**Hand-over note: 2,000 kVA outdoor transformer**

The customer builds fenced outdoor substations for factories. He needs a three-phase oil-immersed power transformer, 200 a year.

**Rating.** 2,000 kVA continuous, 10 kV to 400 V, 50 Hz, Dyn11, with up to 1,000 A in the neutral. The 10 kV runs up to 4% high or low by season. Station staff must correct for this with the supply off and the tank closed, in steps of 3% or less, and lock the setting.

**Faults.** The LV switchboard stands 65 kA, so the unit must not feed more. The unit must itself stand a bolted fault at any LV terminal, neutral included, for 2 s. Staff want an alarm for a slow internal fault, a trip for a violent one and an alarm for hot oil, all on the station's 110 V DC at 0.5 A.

**Losses.** At most 2.2 kW idle and a further 20 kW at full load.

**Site.** -25 to 40 C, rain and sun. IEC 60076 applies: 75 kV impulse on the HV side, top oil at most 60 K above the air. There is no supply for pumps or fans. Cooling surfaces get hit by vehicles, and must be replaceable without emptying the tank. Oil is sampled from the ground.

**Room and handling.** The bay takes 2,500 wide, 2,800 long and 2,800 high. The crane lifts 7,500 kg, oil included.

**Interfaces.**
- Foundation: four M20 bolts, 820 across by 1,070 along.
- HV: cable lugs for M12 studs.
- LV: busbars 120 wide, with four 13.5 holes, 60 across by 40 along; neutral busbar 100 wide, holes 50 by 40. Bare terminals are accepted.

**Our works.** We are a transformer maker with our own plate and winding shops. Press tooling must pay for itself at 200 units a year, and coils and leads are fitted by hand.

**Design reasoning**

**1. What the ratings mean**

Full load is 115 A at 10 kV and 2,887 A at 400 V. To stay under 65 kA the impedance must exceed 2,887 / 65,000 = 4.4%. I aim for 5.5%, which gives 52 kA. The coils must survive that current, and about 18.4 kW of heat must leave without a fan.

**2. Core: 14 LV turns on a 260 circle**

231 V over 14 turns is 16.5 V a turn. Six steps of grain-oriented steel give 466 cm2 net, so the flux density is 16.5 / (4.44 x 50 x 0.0466) = 1.59 T. Thirteen turns would save copper but need 1.72 T. Idle loss would rise by at least the square, 16%, and nearly use up the 2.2 kW. The joints are 45 degree mitres, lapped by 10 between packets.

**3. Coils: foil inside, strip outside**

- **LV** is one copper foil, 720 x 1.6, at 2.5 A/mm2. Strip of the HV size would need 40 in parallel, all transposed by hand.
- **HV** is 10.4 x 2.8 strip at 2.3 A/mm2, in two packs of five layers with an oil duct between. The middle tap uses 606 turns.
- **Insulation:** 12 mm lies between LV and HV, with a 2 mm paper barrier in it.
- **Short circuit:** a fault presses the LV coil inward. Its outer pack therefore lies on 36 sticks, and wooden wedges and rods prop the core tube on the limb.

**4. Cooling: six removable radiators**

Ninety elements of 520 x 1,240 give 116 m2, or 18,400 / 116 = 159 W/m2.

- *Fins folded into the tank wall* would need to be about 0.45 m deep all round. They fit the bay, but a holed fin means emptying the tank.
- *Four longer radiators* of the same elements need 23 each. At 45 pitch the last lies 1,430 from the middle, so the unit is over 2,860 wide and misses the bay.

Six radiators of 15 elements come to 2,238 over the tie bars. Each hangs on two butterfly valves, so it comes off with the tank full.

**5. Oil swell: a conservator beyond the end wall**

About 1,465 litres of cold oil swell by 0.00078 per K. Mean oil from -25 to 91 C therefore needs 133 litres. The drum, 480 x 780, holds 138, of which about 135 lie between inlet and air pipe. Above the cover it would hang over the terminals and lifting eyes, so it stands on two arms past the end. Its pipe rises 1 degree, so gas from a slow fault collects in a relay that gives the alarm. A surge works the relay's trip contact.

**6. Tank: plate with upright ribs**

A relief valve opens at 35 kPa. A bare 8 mm side wall, about 1,500 square and clamped at its edges, works out at some 370 MPa by simple plate theory, well past yield. Two 120 x 12 ribs a side cure this. With oil head, 41 kPa on a 519 wide strip, 1,488 high, bends a rib with 5.9 kN m. Acting with 240 of wall, it sees about 110 MPa.

The active part stands on the tank floor and is tied to the cover by four M20 rods, so both lift out together. The 10 mm cover gasket is squeezed to 8, where steel stops keep the 44 M12 bolts from crushing it.

**7. Ratio: a rotary switch under a locked cap**

Links under a hand hole would mean opening the tank. Instead, three sprung copper rings roll over 18 fixed contacts, in five places 18 degrees apart. Each step is 15 turns, 2.5%. The handle drops into a notch. The screwed cap clears a lowered handle by only 2 mm, so it cannot go on over a raised one, and it takes a padlock.

**8. Terminals**

A steel ring round a single phase would heat up, so the LV bushings stand in one stainless plate. Brass flags match the busbars, and bowed flexible links keep movement off the porcelain. The neutral carries only 1,000 A, but a 1,250 A bushing is rated 25 x 1,250 A = 31 kA for 2 s. At 54 kA, a full fault with the supply a little high, it would last 2 x (31 / 54)^2 = 0.66 s. So the neutral has the phases' 3,150 A bushing and a link as wide as theirs, 80 x 12, with a flag for the 100 busbar. It stands 18 beyond their pitch, where the link clears the bolts of the bar supports.

**Making**

- *Tank, cover, drum:* S235 plate, laser-cut and welded; bars and channels sawn and drilled. Edges that hands meet are broken before painting.
- *Radiator elements:* 33,600 pressed halves a year share a die. Whether it pays for itself isn't shown: its price must be set against that of bought elements. The 1 mm sheet is formed only 4 deep, with 30 degree flanks.
- *Core:* sheets sheared and stacked.
- *Coils, tubes, collars:* wound.
- *Lead supports and wedges:* densified wood, sawn and routed, in constant sections where possible.
- *LV flags:* sand-cast brass with draft, and machining stock on the contact faces.
- *Porcelains:* turned, glazed and fired.
- *Gaskets:* die-cut where several go in a unit.
- *Bought:* valves, gas relay, relief valve, thermometer, gauge, breather, bellows, terminal box, flexible links, fasteners.

**Assembly**

1. Weld valves and stay pads to the side walls while these lie flat; weld the tank, test for leaks, paint.
2. Stand the limbs in the lower yoke and clamp it.
3. Wind the coils, lower them over the limbs, drive in wedges and rods.
4. Lace the top yoke, clamp it, press the coils down.
5. Fit bars, lead frame and leads; dry everything.
6. Hang the active part from the finished cover, connect it, lower both into the tank and bolt the cover down.
7. Bolt on radiators, relay, conservator and instruments; wire the box.
8. Fill slowly with degassed oil, vent, test.

**Check against the brief**

- *Rating, Dyn11:* connection and ratio met, 606 / (14 x 1.732) = 25.0; continuous 2,000 kVA to be tested for temperature.
- *Neutral, 1,000 A:* met, with a 3,150 A bushing and 1.0 A/mm2 in the link.
- *Supply 4% high or low, steps of 3% or less, locked:* met, 4.95% each way in steps of 2.5%.
- *At most 65 kA:* met on the estimated impedance, 52 kA, or 61 kA with the supply 4% high and the impedance a tenth low; to be measured.
- *Fault for 2 s:* to be tested, neutral included. All four bushings are rated 25 x 3,150 A = 79 kA for 2 s, against 54 kA with the supply a little high.
- *Alarms and trip at 110 V, 0.5 A:* met by two contacts in the gas relay and one in the thermometer, each rated so; the order must say DC.
- *Losses:* estimated 1.8 and 16.6 kW; to be measured.
- *Top oil 60 K:* to be tested.
- *75 kV impulse:* to be tested. The air gap from HV cap to the nearest earthed stud is 126, against 120 required.
- *-25 to 40 C:* not shown for oil volume, as 133 of 135 litres leaves no room for error. Before release, work it out with the oil maker's expansion figure and a measured fill, or lengthen the drum. The gauge shows mean oil only from -10 to 74 C, so a longer one must be fitted. Rain and sun: to be tested.
- *No pumps or fans:* met.
- *Cooling surfaces replaceable:* met, though the nuts need a ring crowfoot on a long bar.
- *Sampling from the ground:* met, 208 up. The drain leaves about 25 mm of oil on the floor.
- *Bay:* met, 2,238 x 2,461 x 2,541 high.
- *7,500 kg:* met on an estimate of 6,600 kg: core 1,700, windings 1,000, oil 1,300, tank and cover 900, radiators 1,100, the rest 600. The first unit is to be weighed. A stiff tank can hang on two hooks, so each is worked at half the crane's 7,500 kg, 37 kN, with 21 kN sideways from slings 30 degrees off upright. Where it leaves the rim, a 20 plate would see 180 MPa, and it yields at 225. The hooks are therefore 30 thick and see 95 MPa; their welds, 5 at the throat, see about 110 MPa.
- *Foundation, HV studs, LV busbars:* met, with four 22 mm holes at 820 x 1,070, M12 studs, and flags 120 and 100 wide with 13.5 holes at 60 x 40 and 50 x 40.

design.py (build123d, millimetres) builds the pieces and their assembly, and ends with product, the parts list, where each made piece names the folder of its shop programs. Its other words: bodies: what moves as one, the first standing still; joins: how the copies of a body hold; joints: a tree, each at 0 in the pose drawn; stops: copies that meet at the end of a range; couples: gears, screws, belts and cables; followers: pushed along until they touch; springs: their two ends; order: each copy with the way it comes from, and how far; show: about six seconds of the product at work; yearly: how many are made in a year; spec: the ratings, loads, sizes and flows of such a product; tools: tool points with their payload; unit: two parts of one bought reducer or screw; harnesses: wires and cables with their ends, holds and runs, cut to length; fills: oil, gas, sand, potting or vacuum in a vessel, not drawn. Part 1 of 7:

FILE: design.py
"""Three-phase oil-immersed transformer with conservator: 2000 kVA, 10 / 0.4 kV, 50 Hz, Dyn11, ONAN."""
from math import acos, asin, atan2, cos, degrees, hypot, radians, sin, sqrt, tan
from types import SimpleNamespace

from build123d import *
from build123d.topology import SkipClean


# Standard fasteners
HEX_AF = {6: 10, 8: 13, 10: 16, 12: 18, 16: 24, 20: 30}
HEAD_H = {8: 5.3, 10: 6.4, 12: 7.5, 16: 10}
NUT_H = {8: 6.8, 10: 8.4, 12: 10.8, 16: 14.8, 20: 18}
CAP_HEAD = {5: (8.5, 4), 6: (10, 5), 8: (13, 6)}  # across, socket
SUNK_HEAD = {8: (17.92, 5)}  # across, socket
CLEAR = {5: 5.5, 6: 6.6, 8: 9, 10: 11, 12: 14, 16: 18, 20: 22}
PITCH = {5: 0.8, 6: 1, 8: 1.25, 10: 1.5, 12: 1.75, 16: 2, 20: 2.5}
WASHERS = {6: (30, 6.4, 1.5), 8: (16, 8.4, 1.6), 10: (23, 10.5, 2.5), 12: (24, 13, 2.5), 16: (30, 17, 3)}  # outside, bore, thickness; M10 is conical, DIN 6796
WASHER_T = WASHERS[12][2]
BOLT_FLANGE_D, BOLT_FLANGE_T, FLANGE_HEAD_AF, FLANGE_HEAD_H, FLANGE_NUT_H, FLANGE_THREAD_L = 26, 1.8, 16, 11.5, 12, 30  # DIN 6921 and 6923, M12
LOCK_NUT_H, SPRING_PIN_WALL = {16: 16.4, 20: 20.3}, {5: 1, 8: 1.5}
GASKET_T, GASKET_GAP = 3, 2.5  # flat gaskets, free and squeezed
SEALING_RINGS = {10: (14, 10.2, 1), 12: (16, 12.2, 1.5), 20: (26, 20.2, 1.5)}  # DIN 7603: outside, bore, thickness
EDGE, DRILL_ANGLE = 1, 140  # chamfer of turned pieces; point of the drills
PLATE_BREAK, SHEET_BREAK = 0.5, 0.3  # chamfers on the cut edges that a hand meets
WELD_STUD_L = 20
TICK_W, TICK_DEPTH = 1, 0.3  # of the instruments' scales
WELD_PLAY = 0.3  # of a pipe, plug or plate in the hole that it is welded into

# Tank
TANK_W, TANK_L, WALL, FLOOR_T = 730, 1500, 8, 12  # wall and floor thickness
SKID_H, SKID_W, SKID_T, SKID_L, SKID_Y = 150, 75, 8, 1090, 500
ANCHOR_X, ANCHOR_Y = 410, 535  # foundation bolts on the standard gauges 820 x 1070
FLOOR_Z = SKID_H + FLOOR_T
RIM_Z, RIM_W, RIM_T = 1665, 75, 15
WALL_H = RIM_Z - FLOOR_Z
BELT_Z, BELT_W, BELT_T = 928, 65, 12
RIB_W, RIB_L, RIB_TAPER = 120, WALL_H - RIM_T, 160
HOOK_Y, HOOK_T, HOOK_REACH, HOOK_NOSE, HOOK_H, HOOK_TAIL = 725, 30, 155, 78, 205, 58
THROAT_X, THROAT_D, THROAT_DROP, HOOK_CORNER = 95, 48, 70, 10
HOLDER_T, HOLDER_OFF = 3, 20
SMALL_HOLDER, SMALL_HOLDER_X = (140, 108), -104
LARGE_HOLDER, LARGE_HOLDER_X = (150, 138), 143
HOLDER_Z = 1373
EARTH_Y, EARTH_Z, EARTH_D, EARTH_H = 680, 215, 32, 22
SAMPLE_X, SAMPLE_Z, SAMPLE_D, SAMPLE_H = -140, 208, 45, 22
SAMPLE_HOLE, SAMPLE_THREAD_L = 16, 16
PORT_AF, PORT_HEX_H = 27, 12
PORT_THREAD, PORT_PITCH, CAP_PITCH, CAP_THREAD_L = 20, 1.5, 2, 20  # fine threads of the instrument ports, and of the necks that take a cap
ARM_Z, ARM_H, ARM_W, ARM_T, ARM_L, GUSSET, GUSSET_NOSE = 1580, 120, 55, 7, 745, 300, 20
RIM_TAB_W, RIM_TAB_H, RIM_TAB_T = 50, 20, 5
PAD_W, PAD_H, PAD_T, PAD_BEVEL = 60, 100, 15, 60
PAD_LEAD_IN = PAD_T * tan(radians(PAD_BEVEL))
LOCATOR_X, LOCATOR_D, LOCATOR_HOLE, LOCATOR_H, LOCATOR_TIP, LOCATOR_BEVEL = 235, 22, 25, 35, 10, 4

# DN50 pipework: square flanges with four holes on 125
PIPE_D, PIPE_WALL = 60.3, 3.6
PIPE_BORE = 53
FLANGE_W, FLANGE_T, FLANGE_CIRCLE, FLANGE_R = 130, 15, 125, 18
DRAIN_X, DRAIN_Z, DRAIN_STUB, DRAIN_L, DRAIN_BORE, BLANK_T = 280, 212, 28, 130, 50, 8
GATE_W, GATE_T, GATE_TRAVEL, GATE_PITCH, STEM_D = 60, 20, 54, 3, 12
DRAIN_TURNS = GATE_TRAVEL / GATE_PITCH
DRAIN_BODY_D, BONNET_L, BONNET_W, BONNET_T, BONNET_R, STUFFING_D, STUFFING_L = 84, 108, 68, 44, 10, 32, 14
THRUST_S, THRUST_D, THRUST_T = 96, 20, 6  # the stem's collar
WHEEL_OFF, WHEEL_D, WHEEL_RIM, WHEEL_HUB_D, WHEEL_HOLES, WHEEL_HOLE_D, WHEEL_HOLE_R = 128, 94, 9, 26, 5, 10, 21
BLANK_W, PIPE_GASKET_W, PIPE_GASKET_BORE = 126, 128, 55

# Radiators: elements 520 at 45, headers 88.9, flanges 150 square with four holes 18 on 160
PANEL_W, PANEL_H, PANEL_T, PANEL_PITCH, PANELS, PANEL_X = 520, 1240, 1, 45, 15, 440
SEAM_W, PILLOW_H, PILLOW_SLOPE, END_SHEET_T = 10, 4, 30, 1.5
PILLOW_SKIN = PANEL_T * tan(radians(PILLOW_SLOPE / 2))  # by which the outside of the pressing is wider
PASSAGES, FLUTE_W, FLUTE_L, PILLOW_CORNER = 9, 8, 1120, 80  # welded flutes hold the sheet at 65 MPa under the relief pressure
RADIATOR_YS = (-575, 0, 575)
RIB_Y = RADIATOR_YS[-1] / 2
SIDE_BELT_L = (TANK_L - BELT_T) / 2 - RIB_Y
RADIATOR_Z, HEADER_CENTRES = 925, 1250
HEADER_ZS = (RADIATOR_Z - HEADER_CENTRES / 2, RADIATOR_Z + HEADER_CENTRES / 2)
HEADER_D, HEADER_WALL, HEADER_END, SLOT_DEPTH = 88.9, 2.9, 1106, 15
SEAT_W, SEAT_T, SEAT_CIRCLE, SEAT_BORE, SEAT_PORT = 150, 26, 160, 80, 82
SEAT_STUD_IN, SEAT_STUD_OUT, SEAT_STUD_PLAIN, SEAT_FLANGE_T = 16, 30, 5, 12  # the studs seat on their run-out; a ring spanner passes their ends
SEAT_THREAD_L, SEAT_HOLE_L, SEAT_SPIGOT_D, SEAT_SPIGOT_L = 19, 21, 95, WALL + 10
DISC_T, DISC_SPINDLE_D, DISC_PIVOT_L, VALVE_GLAND_W, VALVE_GLAND_H = 4, 10, 10, 44, 8  # butterfly valves
LEVER_L, LEVER_W, LEVER_T, LEVER_STOP, LEVER_STOP_SPOTS = 40, 10, 6, 4, ((-7, 9), (16, -7))
SEAT_GROOVE, SEAT_GASKET = (114, 90, 4), (114, 99, 5)  # outside, inside, depth
HEADER_START = TANK_W / 2 + SEAT_T + SEAT_FLANGE_T
HEADER_L = HEADER_END - HEADER_START
HEADER_CAP_D, HEADER_CAP_T, HEADER_CAP_OUT = HEADER_D - 2 * HEADER_WALL - WELD_PLAY, 20, 5
PLUG_THREAD, PLUG_PITCH, PLUG_SOCKET_D, PLUG_SOCKET_H, PLUG_SOCKET_IN = 10, 1, 20, 10, 4
PLUG_S, PLUG_HOLE = HEADER_L - 28, PLUG_SOCKET_D + 0.2
STRAP_W, STRAP_T, STRAP_GAP = 35, 3, 0.1
STRAP_LEVELS = [i * (PANEL_H - STRAP_W) / 2 for i in (-1, 0, 1)]
STRAP_L = (PANELS - 1) * PANEL_PITCH + 2 * END_SHEET_T
TIE_W, TIE_T, TIE_L = 40, 8, 1200
TIE_SCREW, TIE_SCREW_L, TIE_THREAD_L = 8, 16, 10
RADIATOR_EYE_X = 890
SMALL_EYE_W, SMALL_EYE_H, SMALL_EYE_HOLE, SMALL_EYE_T = 50, 42, 22, 8

# Cover
COVER_W, COVER_L, COVER_T, COVER_CORNER = TANK_W + 2 * RIM_W, TANK_L + 2 * RIM_W, 12, 6
COVER_GASKET_W, COVER_GASKET_T, COVER_GASKET_OFF = 25, 10, 4  # 6 kN on each bolt squeeze it to the stops
STOP_H, STOP_W, STOP_IN = 8, 40, 2
STOP_X, STOP_Y = [(size - STOP_W) / 2 - STOP_IN for size in (COVER_W, COVER_L)]
ROOF_Z = RIM_Z + STOP_H
COVER_Z = ROOF_Z + COVER_T
BOLT_X, BOLT_Y, BOLT_PITCH_X, BOLT_PITCH_Y = 412, 798, 103, 114
END_BOLT_XS = [i * BOLT_PITCH_X for i in range(-4, 5)]
SIDE_BOLT_YS = [i * BOLT_PITCH_Y for i in range(-6, 7)]
COVER_BOLTS = [(x, s * BOLT_Y) for s in (-1, 1) for x in END_BOLT_XS] + [(s * BOLT_X, y) for s in (-1, 1) for y in SIDE_BOLT_YS]
BOND_AT, BOND_W, BOND_T, BOND_REACH, BOND_R = (END_BOLT_XS[2], BOLT_Y), 60, 2, 35, 3  # earths the cover to the tank
BOND_H = COVER_Z - RIM_Z + RIM_T + 2 * BOND_T
EYE_X, EYE_Y, EYE_W, EYE_H, EYE_HOLE, EYE_T = 195, 615, 96, 104, 44, 15
INSERT_W, INSERT_L, INSERT_CORNER, INSERT_PLAY = 170, 1060, 20, WELD_PLAY  # non-magnetic plate round the LV bushings
RELIEF_AT, RELIEF_D, RELIEF_H, RELIEF_THREAD, RELIEF_LIFT, RELIEF_BAR = (60, -650), 64, 70, 42, 6, 0.35
RELIEF_SOCKET_D, RELIEF_SOCKET_H, RELIEF_BORE, RELIEF_NECK_H, RELIEF_SKIRT = 50, 38, 30, 22, 18
RELIEF_BODY_D, RELIEF_HOOD_Z, RELIEF_HOOD_R, RELIEF_PORTS, RELIEF_PORT_D = 56, 42, 8, 6, 9
RELIEF_SEAT_D, RELIEF_SEAT_Z, RELIEF_ROOM_D, PLUNGER_D, PLUNGER_Z, PLUNGER_ROD_D, PLUNGER_OUT = 25, 24, 40, 34, 30, 8, 3
POCKET_AT, POCKET_D, POCKET_DEPTH, POCKET_BORE, POCKET_FLOOR = (290, 700), 22, 140, 14, 10  # the dial swings clear as it is screwed in
POCKET_HEAD_D, POCKET_HEAD, POCKET_THREAD_L = 34, 26, 17
PROBE_D, PROBE_L, PROBE_THREAD_L, DIAL_D, DIAL_T, DIAL_Z, DIAL_TICKS, DIAL_SWEEP = 10, 145, 14, 100, 36, 70, 13, 270

# Four LV bushings 1/3150 (hole 90, stem M48 x 3), with bar end 120 on the phases and 100 on the neutral
LV_X, LV_PITCH = -225, 286
LV_YS, NEUTRAL_Y = [(i - 0.5) * LV_PITCH for i in range(3)], -447  # the neutral stands 18 out of pitch, so that its link clears a brace nut
LV_SIZES = {"stem": 48, "pitch": 3, "hole": 90, "foot": 125, "neck": 100, "height": 109, "cap": 80, "nut": 65, "nut_h": 22, "collar": 76, "palm": 70,
            "sleeve": 70, "sleeve_h": 88, "flag_t": 16, "link": 80, "palm_ys": (-18, 18)}
LV = SimpleNamespace(**LV_SIZES, flag=120, flag_h=128, across=60)
NEUTRAL = SimpleNamespace(**LV_SIZES, flag=100, flag_h=80, across=50)
LV_CAP_T, LV_SEAL_T, LV_SEAL_SEAT, LV_SPIGOT, LV_LOWER_H, LV_RECESS, CUSHION_T, LV_COLLAR_T = 10, 10, 6, 20, 35, 7, 2, 12
LV_FOOT_H, LV_WAIST_ZS, LV_SHED_ZS, LV_NECK_Z, LV_SHED_IN = 22, (32, 48), (50, 60), 70, 4
STEM_PLAY, LV_SEAL_ROOM, LV_SEAL_OVER, SEAL_GRIP = 2, 21, 13, 1  # on the stem's diameter
SPIGOT_PLAY, CAP_PLAY, PALM_T, PALM_Z, PALM_HOLE_ZS = 4, 0.5, 18, 1550, (1568, 1600)
LINK_PLATE_H, LINK_PLATE_T, LINK_PLATE_Z = 64, 8, sum(PALM_HOLE_ZS) / 2
LV_LOWER_Z = ROOF_Z - CUSHION_T - LV_LOWER_H
PALM_L = LV_LOWER_Z - CUSHION_T - LV_COLLAR_T - PALM_Z
FLAG_HOLE, FLAG_ROWS, FLAG_R, FLAG_OFF, FLAG_ROOT = 13.5, (20, 60), 4, 6, 4
SHELF_T, PINCH_W, PINCH_L, PINCH_SLIT, SPOT_D, SPOT_DEPTH = 16, 32, 26, 3, 28, 1.5
CAST_STOCK, DRAFT, CAST_FILLET = 2.5, 1.2, 3

# HV bushings 12 kV, on the seat of bushing 24/250: hole 74, four M10 studs on 123, stem M12
HV_X, HV_YS = 185, (-450, 0, 450)
HV_HOLE, HV_STUD_CIRCLE, HV_STUD_HOLE, HV_STUD_L, HV_STEM, HV_BORE = 74, 123, 10.2, 55, 12, 16
HV_TAIL_D, HV_TAIL_L, HV_TAIL_TIP_D, HV_SPIGOT, HV_FLANGE_D, HV_FLANGE_T, HV_SEAL_D, HV_SEAL_ROOM = 70, 85, 54, 25, 104, 18, 24, 30
HV_NECK_D, HV_H, SHED_D, SHED_ZS = 72, 162, 130, (60, 95, 130)
SHED = ((HV_NECK_D / 2, 2, 4), (SHED_D / 2, -3, 2), (SHED_D / 2, 5, 3), (HV_NECK_D / 2, 17, 6))  # corners of one drooping shed: radius, height, fillet
HV_CAP_D, HV_CAP_H, HV_CAP_RIM, HV_CAP_CROWN_D, HV_TIP_Z = 62, 16, 7, 26, 1910
CLAW_W, CLAW_T, CLAW_TOE_R, CLAW_HEEL_R, CLAW_HEEL_T, CLAW_FILLET, HV_CUSHION_GAP = 36, 10, 40, 86, 8, 3, 2
HV_CUSHION_T = 2.5  # free; the claws squeeze it by a fifth
HV_KEY_W, HV_KEY_DEPTH, HV_COLLAR_FLATS, HV_OILWAY_W, HV_OILWAY_DEPTH = 22, 9, 21, 6, 4
BUSHING_Z = COVER_Z + GASKET_GAP
HV_COLLAR_D, HV_COLLAR_BORE, HV_COLLAR_T, HV_STUB = 30, HV_STEM + 0.1, 10, 22
HV_LUG_Z = BUSHING_Z - HV_TAIL_L - CUSHION_T - HV_COLLAR_T
HV_STEM_L, HV_THREAD_LS = HV_TIP_Z - HV_LUG_Z + HV_STUB, (HV_STUB - 2, 52)  # threads below and above
HV_CLAMP_Z, HV_CLAMP_BORE = BUSHING_Z + HV_FLANGE_T + CUSHION_T, HV_NECK_D + 6
LUG_T, LUG_REACH, LUG_BARREL_D, LUG_BARREL_L = 2.6, 38, 12.4, 18
LUG_PALMS = {8: (18, 8.4), 12: (20, 13)}  # across, hole
LUG_AXIS_Z = LUG_BARREL_D / 2 + 0.1

# Conservator
DRUM_Y, DRUM_Z, DRUM_D, DRUM_L, DRUM_T = 1245, 2237, 480, 780, 3
GAUGE_END_D, GAUGE_END_T, DRUM_END_T = 545, 12, 8
SADDLE_X, SADDLE_W, SADDLE_FLANGE, SADDLE_T, SADDLE_R, SADDLE_FOOT_T = 332, 480, 42, 6, 9, 10
SADDLE_Z = ARM_Z + SADDLE_FOOT_T
SADDLE_H = DRUM_Z - SADDLE_Z - sqrt((DRUM_D / 2) ** 2 - (SADDLE_W / 2 - SADDLE_R - SADDLE_T - 1) ** 2)  # the flanges end where the web leaves the drum
SADDLE_BOLT_X, SADDLE_BOLT_YS = SADDLE_X - 30, (-180, -60, 60, 180)
SADDLE_FOOT_W, SADDLE_FOOT_L, SADDLE_FOOT_R = 80, 500, 5
CROSS_Z, CROSS_W, CROSS_H = 1840, 620, 260
FILLER_X, FILLER_D, FILLER_H = -200, 42, 36
VENT_X, VENT_D, VENT_H, NECK_WALL = 200, 27, 52, 5
FILLER_CAP_D, NIPPLE_CAP_D, CAP_SKIRT, CAP_ROOF, CAP_HEX_H = 52, 38, 16, 3, 12
DRUM_EYE_X, DRUM_DRAIN_X, SOCKET_IN = 285, -200, 8
NIPPLE_L = VENT_H + DRUM_T  # flush inside, so that the sump drains dry
AIR_X, AIR_D, AIR_WALL, AIR_Z, AIR_L = 210, 27, 3, 1910, 556  # open just under the crown
BREATHER_D, GEL_D, GEL_H, BREATHER_LID, BREATHER_NECK_D, BREATHER_NECK, OIL_CUP_D, OIL_CUP_H, BREATHER_BORE = 104, 92, 130, 12, 40, 18, 64, 43, 12
DRUM_HOLES = ((FILLER_X, 1, FILLER_D), (VENT_X, 1, VENT_D), (0, -1, PIPE_D), (AIR_X, -1, AIR_D), (DRUM_DRAIN_X, -1, VENT_D))  # x, top or bottom, pipe
GAUGE_CENTRES, GAUGE_L, GAUGE_W, GAUGE_T, GAUGE_TICKS, GAUGE_TICK_PITCH = 300, 332, 35, 22, 11, 25
GAUGE_FACE, GAUGE_WINDOW_L, GAUGE_COLUMN_D, GAUGE_BOLT_L, GAUGE_PORT_D = 17, 274, 8, 21, 5
RISER_Y, RELAY_Z, RELAY_SLOPE = 670, 1860, 1  # the pipe rises toward the conservator
MITRE = (90 - RELAY_SLOPE) / 2
FIRST_RUN, RELAY_L, SHUTOFF_T, DRUM_INLET = 90, 185, 30, 25
VALVE_BOLT_L, BELLOWS_L, BELLOWS_D, BELLOWS_FOLDS, BELLOWS_PITCH = 30, 150, 76, 9, 10
RELAY_PIPE_D, FLOAT_CASE_D, FLOAT_CASE_H, FLOAT_ROOM_D, FLOAT_ROOM_H, RELAY_LID_D, RELAY_LID_T = 68, 100, 116, 86, 96, 144, 14
RELAY_HOOD_D, RELAY_HOOD_TOP, RELAY_COCK, RELAY_GLAND_UP, SIGHT_D, SIGHT_BORE, SIGHT_OUT, SIGHT_UP, SIGHT_TICKS = 128, 130, 16, 88, 44, 34, 54, 28, 5
HOOD_FLOOR, HOOD_RIM, HOOD_WALL, HOOD_HUB_D, HOOD_HUB_H = FLOAT_CASE_H / 2 + RELAY_LID_T, 105, 4, 26, 10  # the relay's terminal room
HOOD_BOSS_D, HOOD_BOSS_L, HOOD_BOSS_OUT, HOOD_TERMINAL, HOOD_WIRE_HOLE = 30, 13, 70, (16, 9, 22), 4.5
HOOD_MOUTHS = ((0, -30), (0, -18), (0, 18), (0, 30), (12, 42))  # alarm contact, trip contact, earth
RELAY_S = FIRST_RUN + FLANGE_T + GASKET_GAP  # places along the pipe
SHUTOFF_S = RELAY_S + RELAY_L + GASKET_GAP
DRUM_FLANGE_S = SHUTOFF_S + SHUTOFF_T + GASKET_GAP
ELBOW_S = (DRUM_Y - RISER_Y) / cos(radians(RELAY_SLOPE))
ELBOW_Z = RELAY_Z + ELBOW_S * sin(radians(RELAY_SLOPE))
BELLOWS_S = DRUM_FLANGE_S + FLANGE_T
TANK_RISER_L, DRUM_RUN_L, DRUM_RISER_L = RELAY_Z - COVER_Z, ELBOW_S - BELLOWS_S - BELLOWS_L, DRUM_Z - DRUM_D / 2 + DRUM_INLET - ELBOW_Z

# Terminal box of the relay's and the thermometer's contacts
BOX_Z, BOX_W, BOX_H, BOX_D, BOX_WALL, BOX_CORNER, BOX_STUD_X = 1200, 200, 150, 74, 4, 10, 115
DOOR_T, DOOR_SWING, KNUCKLE_D, KNUCKLE_L, HINGE_LUG_L, HINGE_PIN_D = 6, 100, 10, 80, 15, 4
HINGE_AT = (BOX_W / 2 + KNUCKLE_D / 2 + 1, 0, BOX_D + DOOR_T)
LATCH_X, LATCH_D, LATCH_REACH, LATCH_LEDGE, LATCH_T = -72, 10, 22, 6, 3
RAIL_W, RAIL_H, RAIL_TROUGH, RAIL_T, RAIL_SLOT, RAIL_PITCH, RAIL_SLOTS, RAIL_Z = 35, 7.5, 27, 1, (15, 5.3), 25, 5, 14  # DIN rail 35 x 7.5
RAIL_SCREW_XS, RAIL_THREAD_L = (-2 * RAIL_PITCH, 2 * RAIL_PITCH), 11
TERMINAL_W, TERMINAL_H, TERMINAL_NOSE, TERMINAL_D, TERMINAL_SHOULDER, WIRE_Z, WIRE_DEPTH, END_STOP_W = 5.2, 47.7, 33.4, 42, 31.5, 17, 8, 9.5
TERMINAL_MARKS = ("X1", "X2", "X3", "X4", "PE1", "X5", "X6", "PE2")  # each earth terminal lies farthest from its entry, so that its core lets go last
TERMINAL_XS = [(i - (len(TERMINAL_MARKS) - 1) / 2) * TERMINAL_W for i in range(len(TERMINAL_MARKS))]
ENTRY_XS, ENTRY_THREADS, ENTRY_Z, ENTRY_WALL = (-40, 0, 40), (20, 16, 25), RAIL_Z + RAIL_H + WIRE_Z, 8  # relay, thermometer, station
DOOR_BOND_X, DOOR_BOND_Y, DOOR_BOND_ZS, DOOR_BOND_SPLAY = 85, 50, (56, 66), 35  # the bosses' faces in box and door; the rings point away from the hinge
BOND_BOSS_D, BOND_SCREW_L, BOND_THREAD_L, BOND_RING_T, TOOTHED_WASHER = 12, 10, 11, 0.8, (10, 5, 0.6)

# Control cables: 5 x 1.5 mm2 to the relay, 3 x 1.5 mm2 to the thermometer
CABLE_DS, CABLE_PITCH, DRIP_LOOPS, JACKET_IN = (9, 7), 18, (60, 85), 5  # the jacket reaches so far into a housing
GLANDS = {16: (18, 5, 21, 6), 20: (24, 5.8, 24, 7)}  # EN 62444: across flats, hexagon, height, thread
ENTRY_PLUG_AF, ENTRY_PLUG_H = 29, 4
CONDUIT_X, CONDUIT_Z, CONDUIT_W, CONDUIT_D, CONDUIT_WALL, CONDUIT_L = 170, 1100, 40, 20, 2, 400
GROMMET_T, GROMMET_GRIP, GROMMET_CORNER = 6, 0.4, 6
BRACKET_Z, BRACKET_REACH, BRACKET_H, BRACKET_W, BRACKET_T, BRACKET_R = 1575, 130, 300, 40, 6, 10  # it stands 15 clear of the cover as this is lifted
CLIP_SEATS = (((868, 1865, 180), (868, 1725, 180), (830, 1595, 135)), ((850, 1735, 0), (835, 1600, -45)))  # by cable: its y and z, and the angle to the screw
CLIP_W, CLIP_WALL, CLIP_FOOT_T, CLIP_REACH, CLIP_HOLE = 12, 2.3, 1.6, {9: 13, 7: 12}, 5.3
SOCKET_THREAD, SOCKET_PITCH, SOCKET_THREAD_L, SOCKET_AF, SOCKET_HEX_H = 12, 1, 10, 17, 4  # M12 power connector, IEC 61076-2-111
DIAL_SOCKET_END = DIAL_D / 2 + SOCKET_HEX_H + SOCKET_THREAD_L
DIAL_PLUG_D, DIAL_PLUG_NUT_L, DIAL_PLUG_ON, DIAL_PLUG_KNEE, DIAL_PLUG_REACH = 20, 14, 8, 21, 40

# Core: six steps in a circle of 260, as (width, half the stack)
CORE_STEPS = ((250, 35), (230, 60), (200, 83), (170, 98), (130, 112), (90, 121))
CORE_W, CORE_X = CORE_STEPS[0][0], CORE_STEPS[-1][1]
LIMB_PITCH, WINDOW_H, CORE_LAP = 465, 800, 10
LIMB_YS = (-LIMB_PITCH, 0, LIMB_PITCH)
FOOT_Y, FOOT_L, FOOT_W, FOOT_T, FOOT_PAD_T = SKID_Y, 530, 100, 15, 3  # the feet stand over the webs of the skids
LOW_YOKE_Z = FLOOR_Z + FOOT_T + FOOT_PAD_T + CORE_W / 2
TOP_YOKE_Z = LOW_YOKE_Z + CORE_W + WINDOW_H
CORE_Z = (LOW_YOKE_Z + TOP_YOKE_Z) / 2
CLAMP_H, CLAMP_W, CLAMP_T, CLAMP_L, LINER_T = 160, 65, 10, 1440, 3
CLAMP_X, CLAMP_LOW, CLAMP_TOP = CORE_X + LINER_T, TOP_YOKE_Z - CLAMP_H / 2, TOP_YOKE_Z + CLAMP_H / 2
WEB_X = CLAMP_X + CLAMP_T
ROD_X, HANGER_Y, HANGER_BOSS_D, HANGER_BOSS_H, HANGER_IN = 160, 595, 40, 36, 32
TIE_ROD_YS = (-680, -LIMB_PITCH / 2, LIMB_PITCH / 2, 680)
YOKE_STUD_YS = (-630, -LIMB_PITCH / 2, LIMB_PITCH / 2, 630)
YOKE_HOLE, FOOT_BLOCK_W = 22, 50
YOKE_STUD_L, TIE_ROD_L, HANGER_L = 320, 950, 275
HANGER_SPRING, HANGER_PLAY = (40, 20.4, 22), 4  # outside, bore, and height as set, of 26.5 free
STAY_Y, STAY_L, STAY_W, STAY_T, STAY_BOLT_PITCH, STAY_SETTING, STAY_PLAY = 680, 210, 80, 12, 40, 10, 1
STAY_X = TANK_W / 2 - WALL - PAD_T - STAY_PLAY - STAY_L / 2
BRAID_Y, BRAID_W, BRAID_T, BRAID_REACH, BRAID_BOW, BRAID_BOW_Z, BRAID_SCREW_L = 690, 40, 5, 50, 45, 180, 25
BRAID_RISE = ROOF_Z - EARTH_H - TOP_YOKE_Z
SLEEVE_D, SLEEVE_BORE, SLEEVE_SHORT, INSULATOR_D, INSULATOR_T = YOKE_HOLE - 1, 17, 0.5, 40, 3
STEP_BAR_L, STEP_PLAY = 2 * FOOT_Y + FOOT_W, 1
TREADS = [(inner + STEP_PLAY, (CORE_W - width) / 2) for (_, inner), (width, _) in zip(CORE_STEPS, CORE_STEPS[1:])]  # where each begins, and its height
FOOT_BLOCK_H = LOW_YOKE_Z - CLAMP_H / 2 - FLOOR_Z - FOOT_T
EARTH_STRIP_Y, STRIP_W, STRIP_T, STRIP_TAIL, STRIP_DROP = 300, 30, 1, 14, 65
STRIP_REACH = ROD_X - CORE_STEPS[3][1]
BAND_W, BAND_T, COIL_BAND_PITCH, BANDS = 30, 0.8, 170, 4

# Coils, as inner and outer radii, with oil ducts between them
COIL_H, DUCT, STICK_W, STICKS, BAR_STICK_Y, CROSSOVER_ANGLE = 740, 5, 8, 12, 30, 4
LV_STICK_W, LV_STICKS, MAT_GAP, MAT_TAPE_T, MAT_TAPE_ZS = 6, 36, 18, 0.2, (-300, 0, 300)  # a short circuit presses the LV packs inward with 4 MPa
LV_MARGIN, HV_MARGIN = 10, 20
LV_COIL_H, HV_COIL_H = COIL_H - 2 * LV_MARGIN, COIL_H - 2 * HV_MARGIN
CORE_TUBE, LV_INNER, LV_OUTER, BARRIER, HV_INNER, HV_OUTER = (132, 134), (134, 148), (153, 167), (172, 174), (179, 197), (202, 220)
LV_VOLTS, HV_VOLTS, KVA, HZ = 400, 10000, 2000, 50
LV_TURNS, LV_FOIL, LV_PAPER = 14, (LV_COIL_H, 1.6), 0.38
HV_LAYERS, HV_PAPER = 5, 0.8  # in each pack; resin-dotted paper lies between the layers
TAP_TURNS, HV_STRIP = 15, (10.4, 2.8)  # a tap is 2.5%
HV_TURNS = round(LV_TURNS * sqrt(3) * HV_VOLTS / LV_VOLTS) + 2 * TAP_TURNS
# 16.5 V a turn on 466 cm2 of iron are 1.59 T; foil and strip carry 2.5 and 2.3 A/mm2; 606 turns to 14 give 25 : 1 between the lines.
NO_LOAD_LOSS, LOAD_LOSS = 1800, 16600  # watts at 75 C; the impedance is 5.5%
COIL_Z, COIL_TOP = CORE_Z - COIL_H / 2, CORE_Z + COIL_H / 2
LV_COIL_Z, HV_COIL_Z, HV_COIL_TOP = COIL_Z + LV_MARGIN, COIL_Z + HV_MARGIN, COIL_TOP - HV_MARGIN
END_RING_D, END_RING_T, OILWAY_W, OILWAY_H, NOTCH_R, LEAD_NOTCH_W, BAR_SLOT_W, BAR_SLOT_PLAY = 470, 25, 38, 8, 11, 26, 96, 3
BLOCK_L, BLOCK_W, BLOCK_Y = 56, 50, 90
BLOCK_H = CLAMP_LOW - COIL_TOP - END_RING_T
PRESSURE_BLOCK_H, PRESSURE_PLATE_T, JACK_SEAT_D, JACK_SEAT_DEPTH, JACK_L = 30, 10, 16, 3, 40
PRESSURE_PLATE_Z = COIL_TOP + END_RING_T + PRESSURE_BLOCK_H
YOKE_BARRIER_L, YOKE_BARRIER_T = 200, 3  # clear of the end rings, so that the top yoke seats on its mitres
PHASE_BARRIER_W, PHASE_BARRIER_T = 240, 3
WEDGE_W, BAR_FILLER_W, BAR_SHIM_W = 88, 54, 24
STEP_ROD_DS, EDGE_ROD_D = (10.4, 12.9, 10.9, 12, 9.8), CORE_TUBE[0] - CORE_W / 2  # each fills its step out to the core tube

# LV bars, placed by their inner faces' distance from the core's middle
BAR_W, BAR_T = 80, 12
START_R, FINISH_R, START_BEND_Z, FINISH_BEND_Z = CORE_TUBE[1], LV_OUTER[1] + BAR_T, 1250, 1228
STAR_R = -LV_X - PALM_T / 2
FLEX_R = -LV_X + PALM_T / 2
START_RISER_R, FINISH_RISER_R = STAR_R + BAR_T, FLEX_R + 2 * BAR_T
STAR_Z, LINK_Z, FLEX_TOP, BOW, BOW_R = TOP_YOKE_Z, 1450, 1616, 20, 18
BOW_Z = (LINK_Z + BAR_W / 2 + PALM_Z) / 2
START_BAR = (START_RISER_R - START_R, START_BEND_Z - LV_COIL_Z, STAR_Z + BAR_W / 2 - LV_COIL_Z)  # step out, height of the step, of the top
FINISH_BAR = (FINISH_RISER_R - FINISH_R, FINISH_BEND_Z - LV_COIL_Z, LINK_Z + BAR_W / 2 - LV_COIL_Z)
BRACE_H, BRACE_CAP_T, BRACE_BOLT_Y, PACKER_W = 70, 30, 76, 70
BRACE_L, BRACE_T, SPACER_T = 2 * BRACE_BOLT_Y + PACKER_W, FINISH_RISER_R - STAR_R, FINISH_RISER_R - START_RISER_R - BAR_T
BAR_NOTCH_W = 2 * BRACE_BOLT_Y - PACKER_W
LINK_TIE_W, LINK_TIE_T, LINK_TIE_YS = 50, FLEX_R + BAR_T - START_RISER_R, ((-275, -215), (215,), ())  # by phase
NEUTRAL_CLEAT_Y, NEUTRAL_CLEAT_L, NEUTRAL_CLEAT_T, NEUTRAL_BARRIER_T = -455, 180, FLEX_R + 2 * BAR_T - STAR_R, 12
NEUTRAL_BOLT_PITCH, NEUTRAL_BOLT_RISE = 140, 15  # beside the finish bar, and well above the clamp
NEUTRAL_NOTCH = (NEUTRAL_CLEAT_Y - NEUTRAL_Y, NEUTRAL.link + 2)  # place and width
POST_D, POST_YS, POST_STUD_L, POST_THREAD_L, POST_MOUTH = 40, (-320, 150, 320), 25, 27, 17
POST_L = STAR_R - WEB_X

# HV leads and their wooden frame
STRAND_D, LEAD_PAPER, LEAD_PLAY = 9, 2, 2  # 50 mm2, its covering, and the play in a guide
LEAD_D = STRAND_D + 2 * LEAD_PAPER
LEAD_X, LEAD_PITCH, DELTA_Z, DELTA_RISE, DELTA_RUN_IN, RETURN_STEP, RETURN_RISE = 258, 28, 1440, 150, 80, 50, 80
TAP_OFFSETS, TAP_RUN_INS = [(i - 2.5) * LEAD_PITCH for i in range(6)], (90, 76, 66, 66, 76, 90)
LINE_OFFSET, DELTA_OFFSET = -3.5 * LEAD_PITCH, 5 * LEAD_PITCH
HV_START_X, HV_START_HOLE = sqrt((sum(HV_INNER) / 2) ** 2 - DELTA_OFFSET ** 2), LEAD_D + LEAD_PLAY
TAP_BREAK, TURN_PITCH = 24, HV_STRIP[0] + 0.2
TAIL_L, TAP_SLOPE, LINE_SLOPE = 30, 45, 30  # the strip is folded out of the pack, far enough to braze a lead on
# The outermost layer is broken at mid-height. Its taps go to the contacts from below and above the break in turn, so that any two neighbours close it.
TAP_ZS = [CORE_Z + s * (TAP_BREAK / 2 + (steps * TAP_TURNS + 0.5) * TURN_PITCH) for steps in (2, 1, 0) for s in (-1, 1)]
CLEAT_W, CLEAT_H, CLEAT_L, CLEAT_HOLE, CLEAT_MOUTH = 60, 40, 1280, LEAD_D + LEAD_PLAY, 19
FRAME_X, FRAME_YS, UPRIGHT_W, UPRIGHT_END = STAR_R + CLEAT_W, (-290, 290), 40, 40
LEAD_RAIL_W, LEAD_RAIL_L, LEAD_RAIL_ZS = 2 * (FRAME_X - LEAD_X), 1140, (750, 1090)
LEAD_TUBE_D, LEAD_TUBE_L = 21, 640
BRIDGE_Y, BRIDGE_L, BRIDGE_H, BRIDGE_LEADS_X = 250, 380, 30, -58
BRIDGE_NOTCH_W, BRIDGE_NOTCH_H, BRIDGE_NOTCH_R = LEAD_D, LEAD_D - 1, 5  # the notches squeeze the leads' crepe paper
LEAD_SHELF_T, SHELF_ARM_X, SHELF_ARM_L, SHELF_CORNER, LACING_HOLE = 12, 110, 315, 12, 6
LEAD_SLANT = 95  # by so much an outer phase's tap leads cut their corner over the yoke
LEAD_Z = CLAMP_TOP + POST_L + LEAD_SHELF_T + BRIDGE_NOTCH_H / 2

# Off-circuit tap changer
TAP_X, TAP_STEP, TAP_R, CONTACT_D, CONTACT_L = -10, 18, 95, 16, 68
CONTACT_SHANK, CONTACT_SHANK_L, CONTACT_THREAD_L, CONTACT_HOLE, LUG_SCREW_L, LUG_THREAD_L = 8, 27, 14, 8.2, 20, 19
BASE_THREAD_L, INDEX_THREAD_L, SPINDLE_THREAD_L, BASE_VENT_D = 14, 10, 13, 12
SEAL_CORD, SEAL_GROOVE_W, SEAL_GROOVE_H = 2.5, 3.3, 2
TAP_BOSS_D, TAP_SPIGOT_D, TAP_BOSS_LOW, TAP_BOSS_TOP = 145, 90, 1660, 1700
TAP_BOSS_FACES = (TAP_BOSS_LOW - COVER_Z, TAP_BOSS_TOP - COVER_Z)
BASE_D, BASE_BORE, BASE_Z, BASE_RING_T, BASE_TOP_D, BASE_TOP_T, BASE_SCREW_R = 224, 156, 1606, 16, 100, 12, 32
BOSS_PILOT_D, BOSS_PILOT_L, ROTOR_PILOT_D, ROTOR_PILOT_L, PILOT_PLAY = 40, 5, 20, 21, 0.1  # the pilots centre base and drive plate on the spindle
DOWEL_D, DOWEL_L, DOWEL_DEPTH = 5, 20, 10
SPINDLE_D, SPINDLE_Z, CROSS_PIN_D, CROSS_PIN_Z, SPINDLE_SEAL_ZS = 20, 1622, 5, 1637, (1672, 1688)
# Rotor, handle and index ring each go on one way only: the pin lies off the axis, the socket has two bevelled corners, and the ring's screws are not opposite.
CROSS_PIN_X, HANDLE_SOCKET, KEY_BEVEL, KEY_PLAY, INDEX_SCREW_ANGLE = 3, (15, 12), 3, 0.1, 75
ROTOR_D, ROTOR_FLANGE_D, ROTOR_Z, ROTOR_FLANGE_T, ROTOR_SCREW_R, ROTOR_BORE_L = 36, 150, 1598, 12, 56, 35
DRIVE_PLATE_D, DRIVE_PLATE_T, RING_ROOM = 160, 8, 14.4
RING_D, RING_BORE, RING_H, RING_GROOVE, RING_GROOVE_R = 60, 54, 14, 0.6, 8  # it climbs a ramp of 23 degrees: a step takes 4 N m in oil
RING_TRACK_W = RING_D + 5  # the ring floats between its cheeks, and so seats on both contacts
SOCKET_R, SOCKET_L, SOCKET_W, SOCKET_CORNER, PIN_D, PIN_HEAD_D, PIN_HEAD_L, PIN_L = 38, 20, 14, 2, 6, 10, 5, 42
RING_R = TAP_R * cos(radians(TAP_STEP / 2)) - sqrt(((RING_D + CONTACT_D) / 2) ** 2 - (TAP_R * sin(radians(TAP_STEP / 2))) ** 2)
RING_Z = ROTOR_Z - RING_ROOM
PIN_Z = RING_Z + RING_H / 2
PIN_SEAT_R = RING_R + RING_BORE / 2 + RING_GROOVE - PIN_HEAD_L
PHASE_ANGLES = (-120, 0, 120)
CONTACT_ANGLES = [a + (i - 2.5) * TAP_STEP for a in PHASE_ANGLES for i in range(6)]
INDEX_D, INDEX_BORE, INDEX_FLOOR, INDEX_BASE_H, INDEX_H, INDEX_R, CROWN_D, CROWN_BORE = 120, 56, 12, 16, 36, 40, 112, 92
COLLAR_D, COLLAR_T, HANDLE_H, HANDLE_T, HANDLE_LIFT, STOP_PIN_D, STOP_PIN_L = 30, 4, 63, 8, 20, 8, 50
HANDLE_Z = TAP_BOSS_TOP + COLLAR_T
HANDLE_GUIDE_H, HANDLE_WELL_D, HANDLE_WELL_H, HANDLE_RECESS_D, HANDLE_HUB_D, HANDLE_PILOT = 18, 25, 17, 31, 38, 12.3
WING_REACH, WING_ROOT, WING_FILLET, WING_R, FINGER_D, FINGER_X, FINGER_Z = CROWN_D / 2, 26, 9, 4, 20, 39, 46
NOTCH_W, NOTCH_H, NOTCH_ANGLES = HANDLE_T + 0.4, 19, [i * TAP_STEP for i in range(-2, 3)]

VEE_ANGLE, VEE_W, NOSE_FLAT, NOSE_FROM = 60, 17.6, 0.6, 44  # the notches' mouths meet in ridges, on which the pointed nose cannot rest
VEE_DEPTH, NOSE_H = [w / 2 / tan(radians(VEE_ANGLE / 2)) for w in (VEE_W, HANDLE_T - NOSE_FLAT)]
WING_NOSE = INDEX_H - NOTCH_H - COLLAR_T + 0.5
TAIL_REACH, TAIL_STEP = CROWN_BORE / 2 - 1, INDEX_H - COLLAR_T + 1  # the handle's tail clears the crown
MARK_D, MARK_DEPTH, MARK_R, MARK_PITCH = 2, 0.5, 43, 3
HANDLE_SPRING_Z = HANDLE_Z + HANDLE_GUIDE_H
SPINDLE_TOP = HANDLE_SPRING_Z + HANDLE_WELL_H + HANDLE_LIFT
STOP_ANGLES = [180 + s * (2 * TAP_STEP + degrees(asin((HANDLE_T + STOP_PIN_D) / 2 / INDEX_R))) for s in (-1, 1)]
CONTACT_SPRING = SimpleNamespace(wire=1.2, outer=9, coils=11, free=31, fitted=PIN_SEAT_R - SOCKET_R - SOCKET_L)
HANDLE_SPRING = SimpleNamespace(wire=1.6, outer=24, coils=5, free=56, fitted=SPINDLE_TOP - HANDLE_SPRING_Z)
CAP_SEAL, TAP_CAP_Z = (142, 126, 5), TAP_BOSS_TOP + 3.5  # outside, inside, free thickness
TAP_CAP_T, TAP_CAP_BORE, TAP_CAP_R, TAP_CAP_THREAD_L, TAP_CAP_ROOM = 4, INDEX_D - 3, 7, 18, 2
TAP_CAP_H = HANDLE_Z + HANDLE_H + TAP_CAP_ROOM + TAP_CAP_T - TAP_CAP_Z
BRIM_D, BRIM_R, LOCK_HOLES, LOCK_HOLE_D, LOCK_HOLE_R = 180, 4, 12, 8, 81
LOCK_EYE_R, LOCK_EYE_W, LOCK_EYE_HOLE = 104, 36, 20
CAP_OFF = 360 * 120 / CAP_PITCH  # off its thread after five turns, and up clear of the raised handle

ON = (Align.CENTER, Align.CENTER, Align.MIN)
UNDER = (Align.CENTER, Align.CENTER, Align.MAX)
SIDES = (-1, 1)
FLIP = Rot(180, 0, 0)


def polar(r, angle):
    return r * cos(radians(angle)), r * sin(radians(angle))


def four_on(circle):
    return [polar(circle / 2, a) for a in (45, 135, 225, 315)]


def tap_drill(d, pitch=None):
    return round(d - (pitch or PITCH[d]), 1)


def drilled_depth(d, thread_depth, pitch=None):
    return round(thread_depth + 3 * (pitch or PITCH[d]))


def lead_in(pitch):
    """The chamfer at a thread's start, which goes below its root."""
    return round(0.75 * pitch, 1)


# ---------------------------------------------------------------- Shapes that many pieces share

def plate(w, h, t, holes=(), corner=0):
    """A plate on z = 0, with holes as (x, y, diameter)."""
    with BuildPart() as part:
        with BuildSketch():
            RectangleRounded(w, h, corner) if corner else Rectangle(w, h)
            for x, y, d in holes:
                with Locations((x, y)):
                    Circle(d / 2, mode=Mode.SUBTRACT)
        extrude(amount=t)
    return part.part


def ring(d, bore, h, holes=()):
    """A disc, ring or tube on z = 0."""
    with BuildPart() as part:
        with BuildSketch():
            Circle(d / 2)
            if bore:
                Circle(bore / 2, mode=Mode.SUBTRACT)
            for x, y, hole in holes:
                with Locations((x, y)):
                    Circle(hole / 2, mode=Mode.SUBTRACT)
        extrude(amount=h)
    return part.part


def edges_broken(flat, sides=SIDES, size=PLATE_BREAK):
    """A flat piece with its outline chamfered on the underside (-1), on top (1) or both."""
    with BuildPart() as part:
        add(flat)
        faces = dict(zip(SIDES, part.faces().filter_by(Plane.XY).sort_by(Axis.Z)))
        chamfer([edge for s in sides for edge in faces[s].outer_wire().edges()], size)
    return part.part


def turned(*profile):
    """A body of revolution about z from corners (r, z) or (r, z, fillet)."""
    with BuildPart() as part:
        with BuildSketch(Plane.XZ) as section:
            Polygon(*[p[:2] for p in profile], align=None)
            for r, z, radius in (p for p in profile if len(p) == 3):
                fillet(section.vertices().sort_by_distance((r, z, 0))[0], radius)
        revolve(axis=Axis.Z)
    return part.part


def drilled_hole(d, depth):
    """What a drill takes out under z = 0."""
    return turned((0, 0), (0, -depth - d / 2 / tan(radians(DRILL_ANGLE / 2))), (d / 2, -depth), (d / 2, 0))


def tapped_hole(d, depth, pitch=None):
    """A blind thread under z = 0, with its countersink and the core hole beyond it."""
    with BuildPart() as part:
        add(turned((0, 0), (0, -depth), (d / 2, -depth), (d / 2, -EDGE / 2), ((d + EDGE) / 2, 0)))
        add(drilled_hole(tap_drill(d, pitch), drilled_depth(d, depth, pitch)))
    return part.part


def boss(d, bore, h, edge=EDGE):
    """A turned ring on z = 0, chamfered outside and at both mouths."""
    with BuildPart() as part:
        Cylinder(d / 2, h, align=ON)
        chamfer(part.edges().filter_by(GeomType.CIRCLE), edge)
        Hole(bore / 2)
        chamfer(part.edges().filter_by(GeomType.CIRCLE).group_by(SortBy.RADIUS)[0], EDGE / 2)
    return part.part


def neck(d, wall, length):
    """A tube on z = 0, whose upper end is threaded for a cap."""
    with BuildPart() as part:
        add(ring(d, d - 2 * wall, length))
        chamfer(part.edges().group_by(Axis.Z)[-1].sort_by(SortBy.RADIUS)[-1], lead_in(CAP_PITCH))
    return part.part


def channel(h, w, t, length, lower=(), upper=(), web=(), free_ends=()):
    """A channel along y, its back on x = 0 and its flanges toward +x. Flange holes are (x, y, d), web holes (y, d); the free ends (-1, 1) have broken edges."""
    with BuildPart() as part:
        with BuildSketch(Plane.XZ):
            Rectangle(w, h, align=(Align.MIN, Align.CENTER))
            with Locations((t, 0)):
                Rectangle(w, h - 2 * t, align=(Align.MIN, Align.CENTER), mode=Mode.SUBTRACT)
        extrude(amount=length / 2, both=True)
        for end in free_ends:
            chamfer(part.faces().sort_by(Axis.Y, reverse=end > 0)[0].edges(), PLATE_BREAK)
        for side, holes in zip(SIDES, (lower, upper)):
            for x, y, d in holes:
                with Locations((x, y, side * (h - t) / 2)):
                    Cylinder(d / 2, t, mode=Mode.SUBTRACT)
        for y, d in web:
            with Locations((t / 2, y, 0)):
                Cylinder(d / 2, t, rotation=(0, 90, 0), mode=Mode.SUBTRACT)
    return part.part


def lifting_eye(w, h, hole, t, seat_d=0):
    """A round-topped lug that stands on y = 0; with seat_d its foot is cut to that pipe or drum."""
    with BuildPart() as part:
        with BuildSketch():
            with Locations((0, h - w / 2)):
                Circle(w / 2)
                Rectangle(w, h - w / 2 + (w / 4 if seat_d else 0), align=(Align.CENTER, Align.MAX))
                Circle(hole / 2, mode=Mode.SUBTRACT)
            if seat_d:
                with Locations((0, -seat_d / 2)):
                    Circle(seat_d / 2, mode=Mode.SUBTRACT)
        extrude(amount=t / 2, both=True)
    return part.part


def mitred_pipe(length):
    """DN50 pipe along z from its mitre, whose short side is toward +y."""
    with BuildPart() as part:
        with BuildSketch(Plane.XY.offset(-PIPE_D)):
            Circle(PIPE_D / 2)
            Circle(PIPE_D / 2 - PIPE_WALL, mode=Mode.SUBTRACT)
        extrude(amount=length + PIPE_D)
        split(bisect_by=Plane(origin=(0, 0, 0), z_dir=(0, *polar(1, 90 + MITRE))))
    return part.part


def square_flange(w, t, circle, bore, bolt_hole):
    return plate(w, w, t, [(x, y, bolt_hole) for x, y in four_on(circle)] + ([(0, 0, bore)] if bore else []), FLANGE_R)


def hexagon(af, h, bore=0):
    with BuildPart() as part:
        with BuildSketch():
            RegularPolygon(af / 2, 6, major_radius=False)
            if bore:
                Circle(bore / 2, mode=Mode.SUBTRACT)
        extrude(amount=h)
    return part.part


def beam(w, length, h, upright=(), level=()):
    """A bar along y about the origin, with upright holes (x, y, d) and level ones (y, d). A lead's hole is countersunk at both ends, to spare its paper."""
    with BuildPart() as part:
        Box(w, length, h)
        for x, y, d in upright:
            with Locations((x, y)):
                Hole(d / 2)
                if d == CLEAT_HOLE:
                    with Locations(Pos(0, 0, h / 2), FLIP * Pos(0, 0, h / 2)):
                        Cone(d / 2, CLEAT_MOUTH / 2, (CLEAT_MOUTH - d) / 2, align=UNDER, mode=Mode.SUBTRACT)
        for y, d in level:
            with Locations(Plane.YZ.shift_origin((0, y, 0))):
                Hole(d / 2)
    return part.part


# ---------------------------------------------------------------- Standard parts

def make_bolt(d, length):
    with BuildPart() as part:
        add(hexagon(HEX_AF[d], HEAD_H[d]))
        Cylinder(d / 2, length, align=UNDER)
    return part.part


def make_cap_screw(d, length):
    head, socket = CAP_HEAD[d]
    with BuildPart() as part:
        Cylinder(head / 2, d, align=ON)
        Cylinder(d / 2, length, align=UNDER)
        with BuildSketch(Plane.XY.offset(d)):
            RegularPolygon(socket / 2, 6, major_radius=False)
        extrude(amount=-0.55 * d, mode=Mode.SUBTRACT)
    return part.part


def make_sunk_screw(d, length):
    head, socket = SUNK_HEAD[d]
    with BuildPart() as part:
        Cone(d / 2, head / 2, (head - d) / 2, align=UNDER)
        Cylinder(d / 2, length, align=UNDER)
        with BuildSketch():
            RegularPolygon(socket / 2, 6, major_radius=False)
        extrude(amount=-0.44 * d, mode=Mode.SUBTRACT)
    return part.part


def make_nut(d):
    return hexagon(HEX_AF[d], NUT_H[d], d)


def make_lock_nut(d):
    """ISO 7042: the crown is pressed out of round."""
    with BuildPart() as part:
        add(hexagon(HEX_AF[d], LOCK_NUT_H[d] - 3, d))
        add(ring(HEX_AF[d] - 3, d, LOCK_NUT_H[d]))
    return part.part


def flanged_head(af, h):
    with BuildPart() as part:
        add(hexagon(af, h))
        add(turned((0, 0), (BOLT_FLANGE_D / 2, 0), (BOLT_FLANGE_D / 2, BOLT_FLANGE_T), (0, h / 2)))
    return part.part


def make_flange_bolt(length):
    with BuildPart() as part:
        add(flanged_head(FLANGE_HEAD_AF, FLANGE_HEAD_H))
        add(make_rod(12, length))
    return part.part


def make_flange_nut():
    with BuildPart() as part:
        add(flanged_head(HEX_AF[12], FLANGE_NUT_H))
        Hole(6)
    return part.part


def make_sprung_bolt(d, length):
    """A hexagon screw on its captive conical washer, drawn pressed flat on z = 0."""
    with BuildPart() as part:
        Cylinder(WASHERS[d][0] / 2, WASHERS[d][2], align=ON)
        with Locations((0, 0, WASHERS[d][2])):
            add(make_bolt(d, length))
    return part.part


def make_sprung_nut(d):
    """A nut on its captive conical washer, drawn pressed flat."""
    with BuildPart() as part:
        add(make_washer(d))
        with Locations((0, 0, WASHERS[d][2])):
            add(make_nut(d))
    return part.part


def make_washer(d):
    return ring(*WASHERS[d])


def make_rod(d, length):
    with BuildPart() as part:
        Cylinder(d / 2, length, align=UNDER)
    return part.part


def make_weld_stud(length):
    """M10, drawn-arc, as welded: its collar lies on z = 0."""
    return turned((0, 0), (6.5, 0), (6.5, 1.5), (5, 2.5), (5, length), (0, length))


def make_spring_pin(d, length):
    """ISO 8752, as driven in."""
    with BuildPart() as part:
        add(ring(d, d - 2 * SPRING_PIN_WALL[d], length))
        Box(d, 0.4, length, align=(Align.MIN, Align.CENTER, Align.MIN), mode=Mode.SUBTRACT)
    return part.part


def make_o_ring(bore, cord):
    with BuildPart() as part:
        Torus((bore + cord) / 2, cord / 2)
    return part.part


def make_sealing_ring(d):
    return ring(*SEALING_RINGS[d])


def make_screw_plug():
    """DIN 910 M10 x 1."""
    with BuildPart() as part:
        add(hexagon(10, 9))
        Cylinder(7, 3, align=ON)
        Cylinder(5, 8, align=UNDER)
    return part.part


def make_cable_lug(stud):
    """Tube lug 50 mm2; the lead leaves along +x. The barrel is drawn as one with the bared strand that is crimped in it"""
    palm, hole = LUG_PALMS[stud]
    with BuildPart() as part:
        with BuildSketch():
            Circle(palm / 2)
            Rectangle(LUG_REACH - LUG_BARREL_L + 2, LUG_BARREL_D, align=(Align.MIN, Align.CENTER))
            Circle(hole / 2, mode=Mode.SUBTRACT)
        extrude(amount=LUG_T)
        with Locations(Plane(origin=(LUG_REACH, 0, LUG_AXIS_Z), z_dir=(1, 0, 0))):
            Cylinder(LUG_BARREL_D / 2, LUG_BARREL_L, align=UNDER)
    return part.part


# ---------------------------------------------------------------- Tank

WALL_MID_Z = FLOOR_Z + WALL_H / 2
END_RIM_HOLES = [(x, BOLT_Y - (TANK_L + RIM_W) / 2, CLEAR[12]) for x in END_BOLT_XS]
SIDE_RIM_HOLES = [(BOLT_X - (TANK_W + RIM_W) / 2, y, CLEAR[12]) for y in SIDE_BOLT_YS]
SKID_HOLES = [(ANCHOR_Y - SKID_Y, s * ANCHOR_X, CLEAR[20]) for s in SIDES]
ARM_HOLES = [(SADDLE_X - SADDLE_BOLT_X, DRUM_Y + y - (TANK_L + ARM_L) / 2, CLEAR[12]) for y in SADDLE_BOLT_YS]


def make_tank_floor():
    """Its upper edges lie in the walls' seam."""
    return edges_broken(plate(TANK_W, TANK_L, FLOOR_T), sides=[-1])


def make_side_wall():
    return plate(TANK_L - 2 * WALL, WALL_H, WALL, [(y, z - WALL_MID_Z, SEAT_SPIGOT_D + 1) for y in RADIATOR_YS for z in HEADER_ZS])


def end_wall(holes=()):
    """It laps the side walls, so that its two outer edges are the tank's corners; they are broken."""
    with BuildPart() as part:
        add(plate(TANK_W, WALL_H, WALL, holes))
        chamfer(part.edges().filter_by(Axis.Y).group_by(Axis.Z)[-1], PLATE_BREAK)
    return part.part


def make_front_wall():
    return end_wall([(DRAIN_X, DRAIN_Z - WALL_MID_Z, PIPE_BORE), (SAMPLE_X, SAMPLE_Z - WALL_MID_Z, SAMPLE_HOLE)])


def make_back_wall():
    return end_wall()
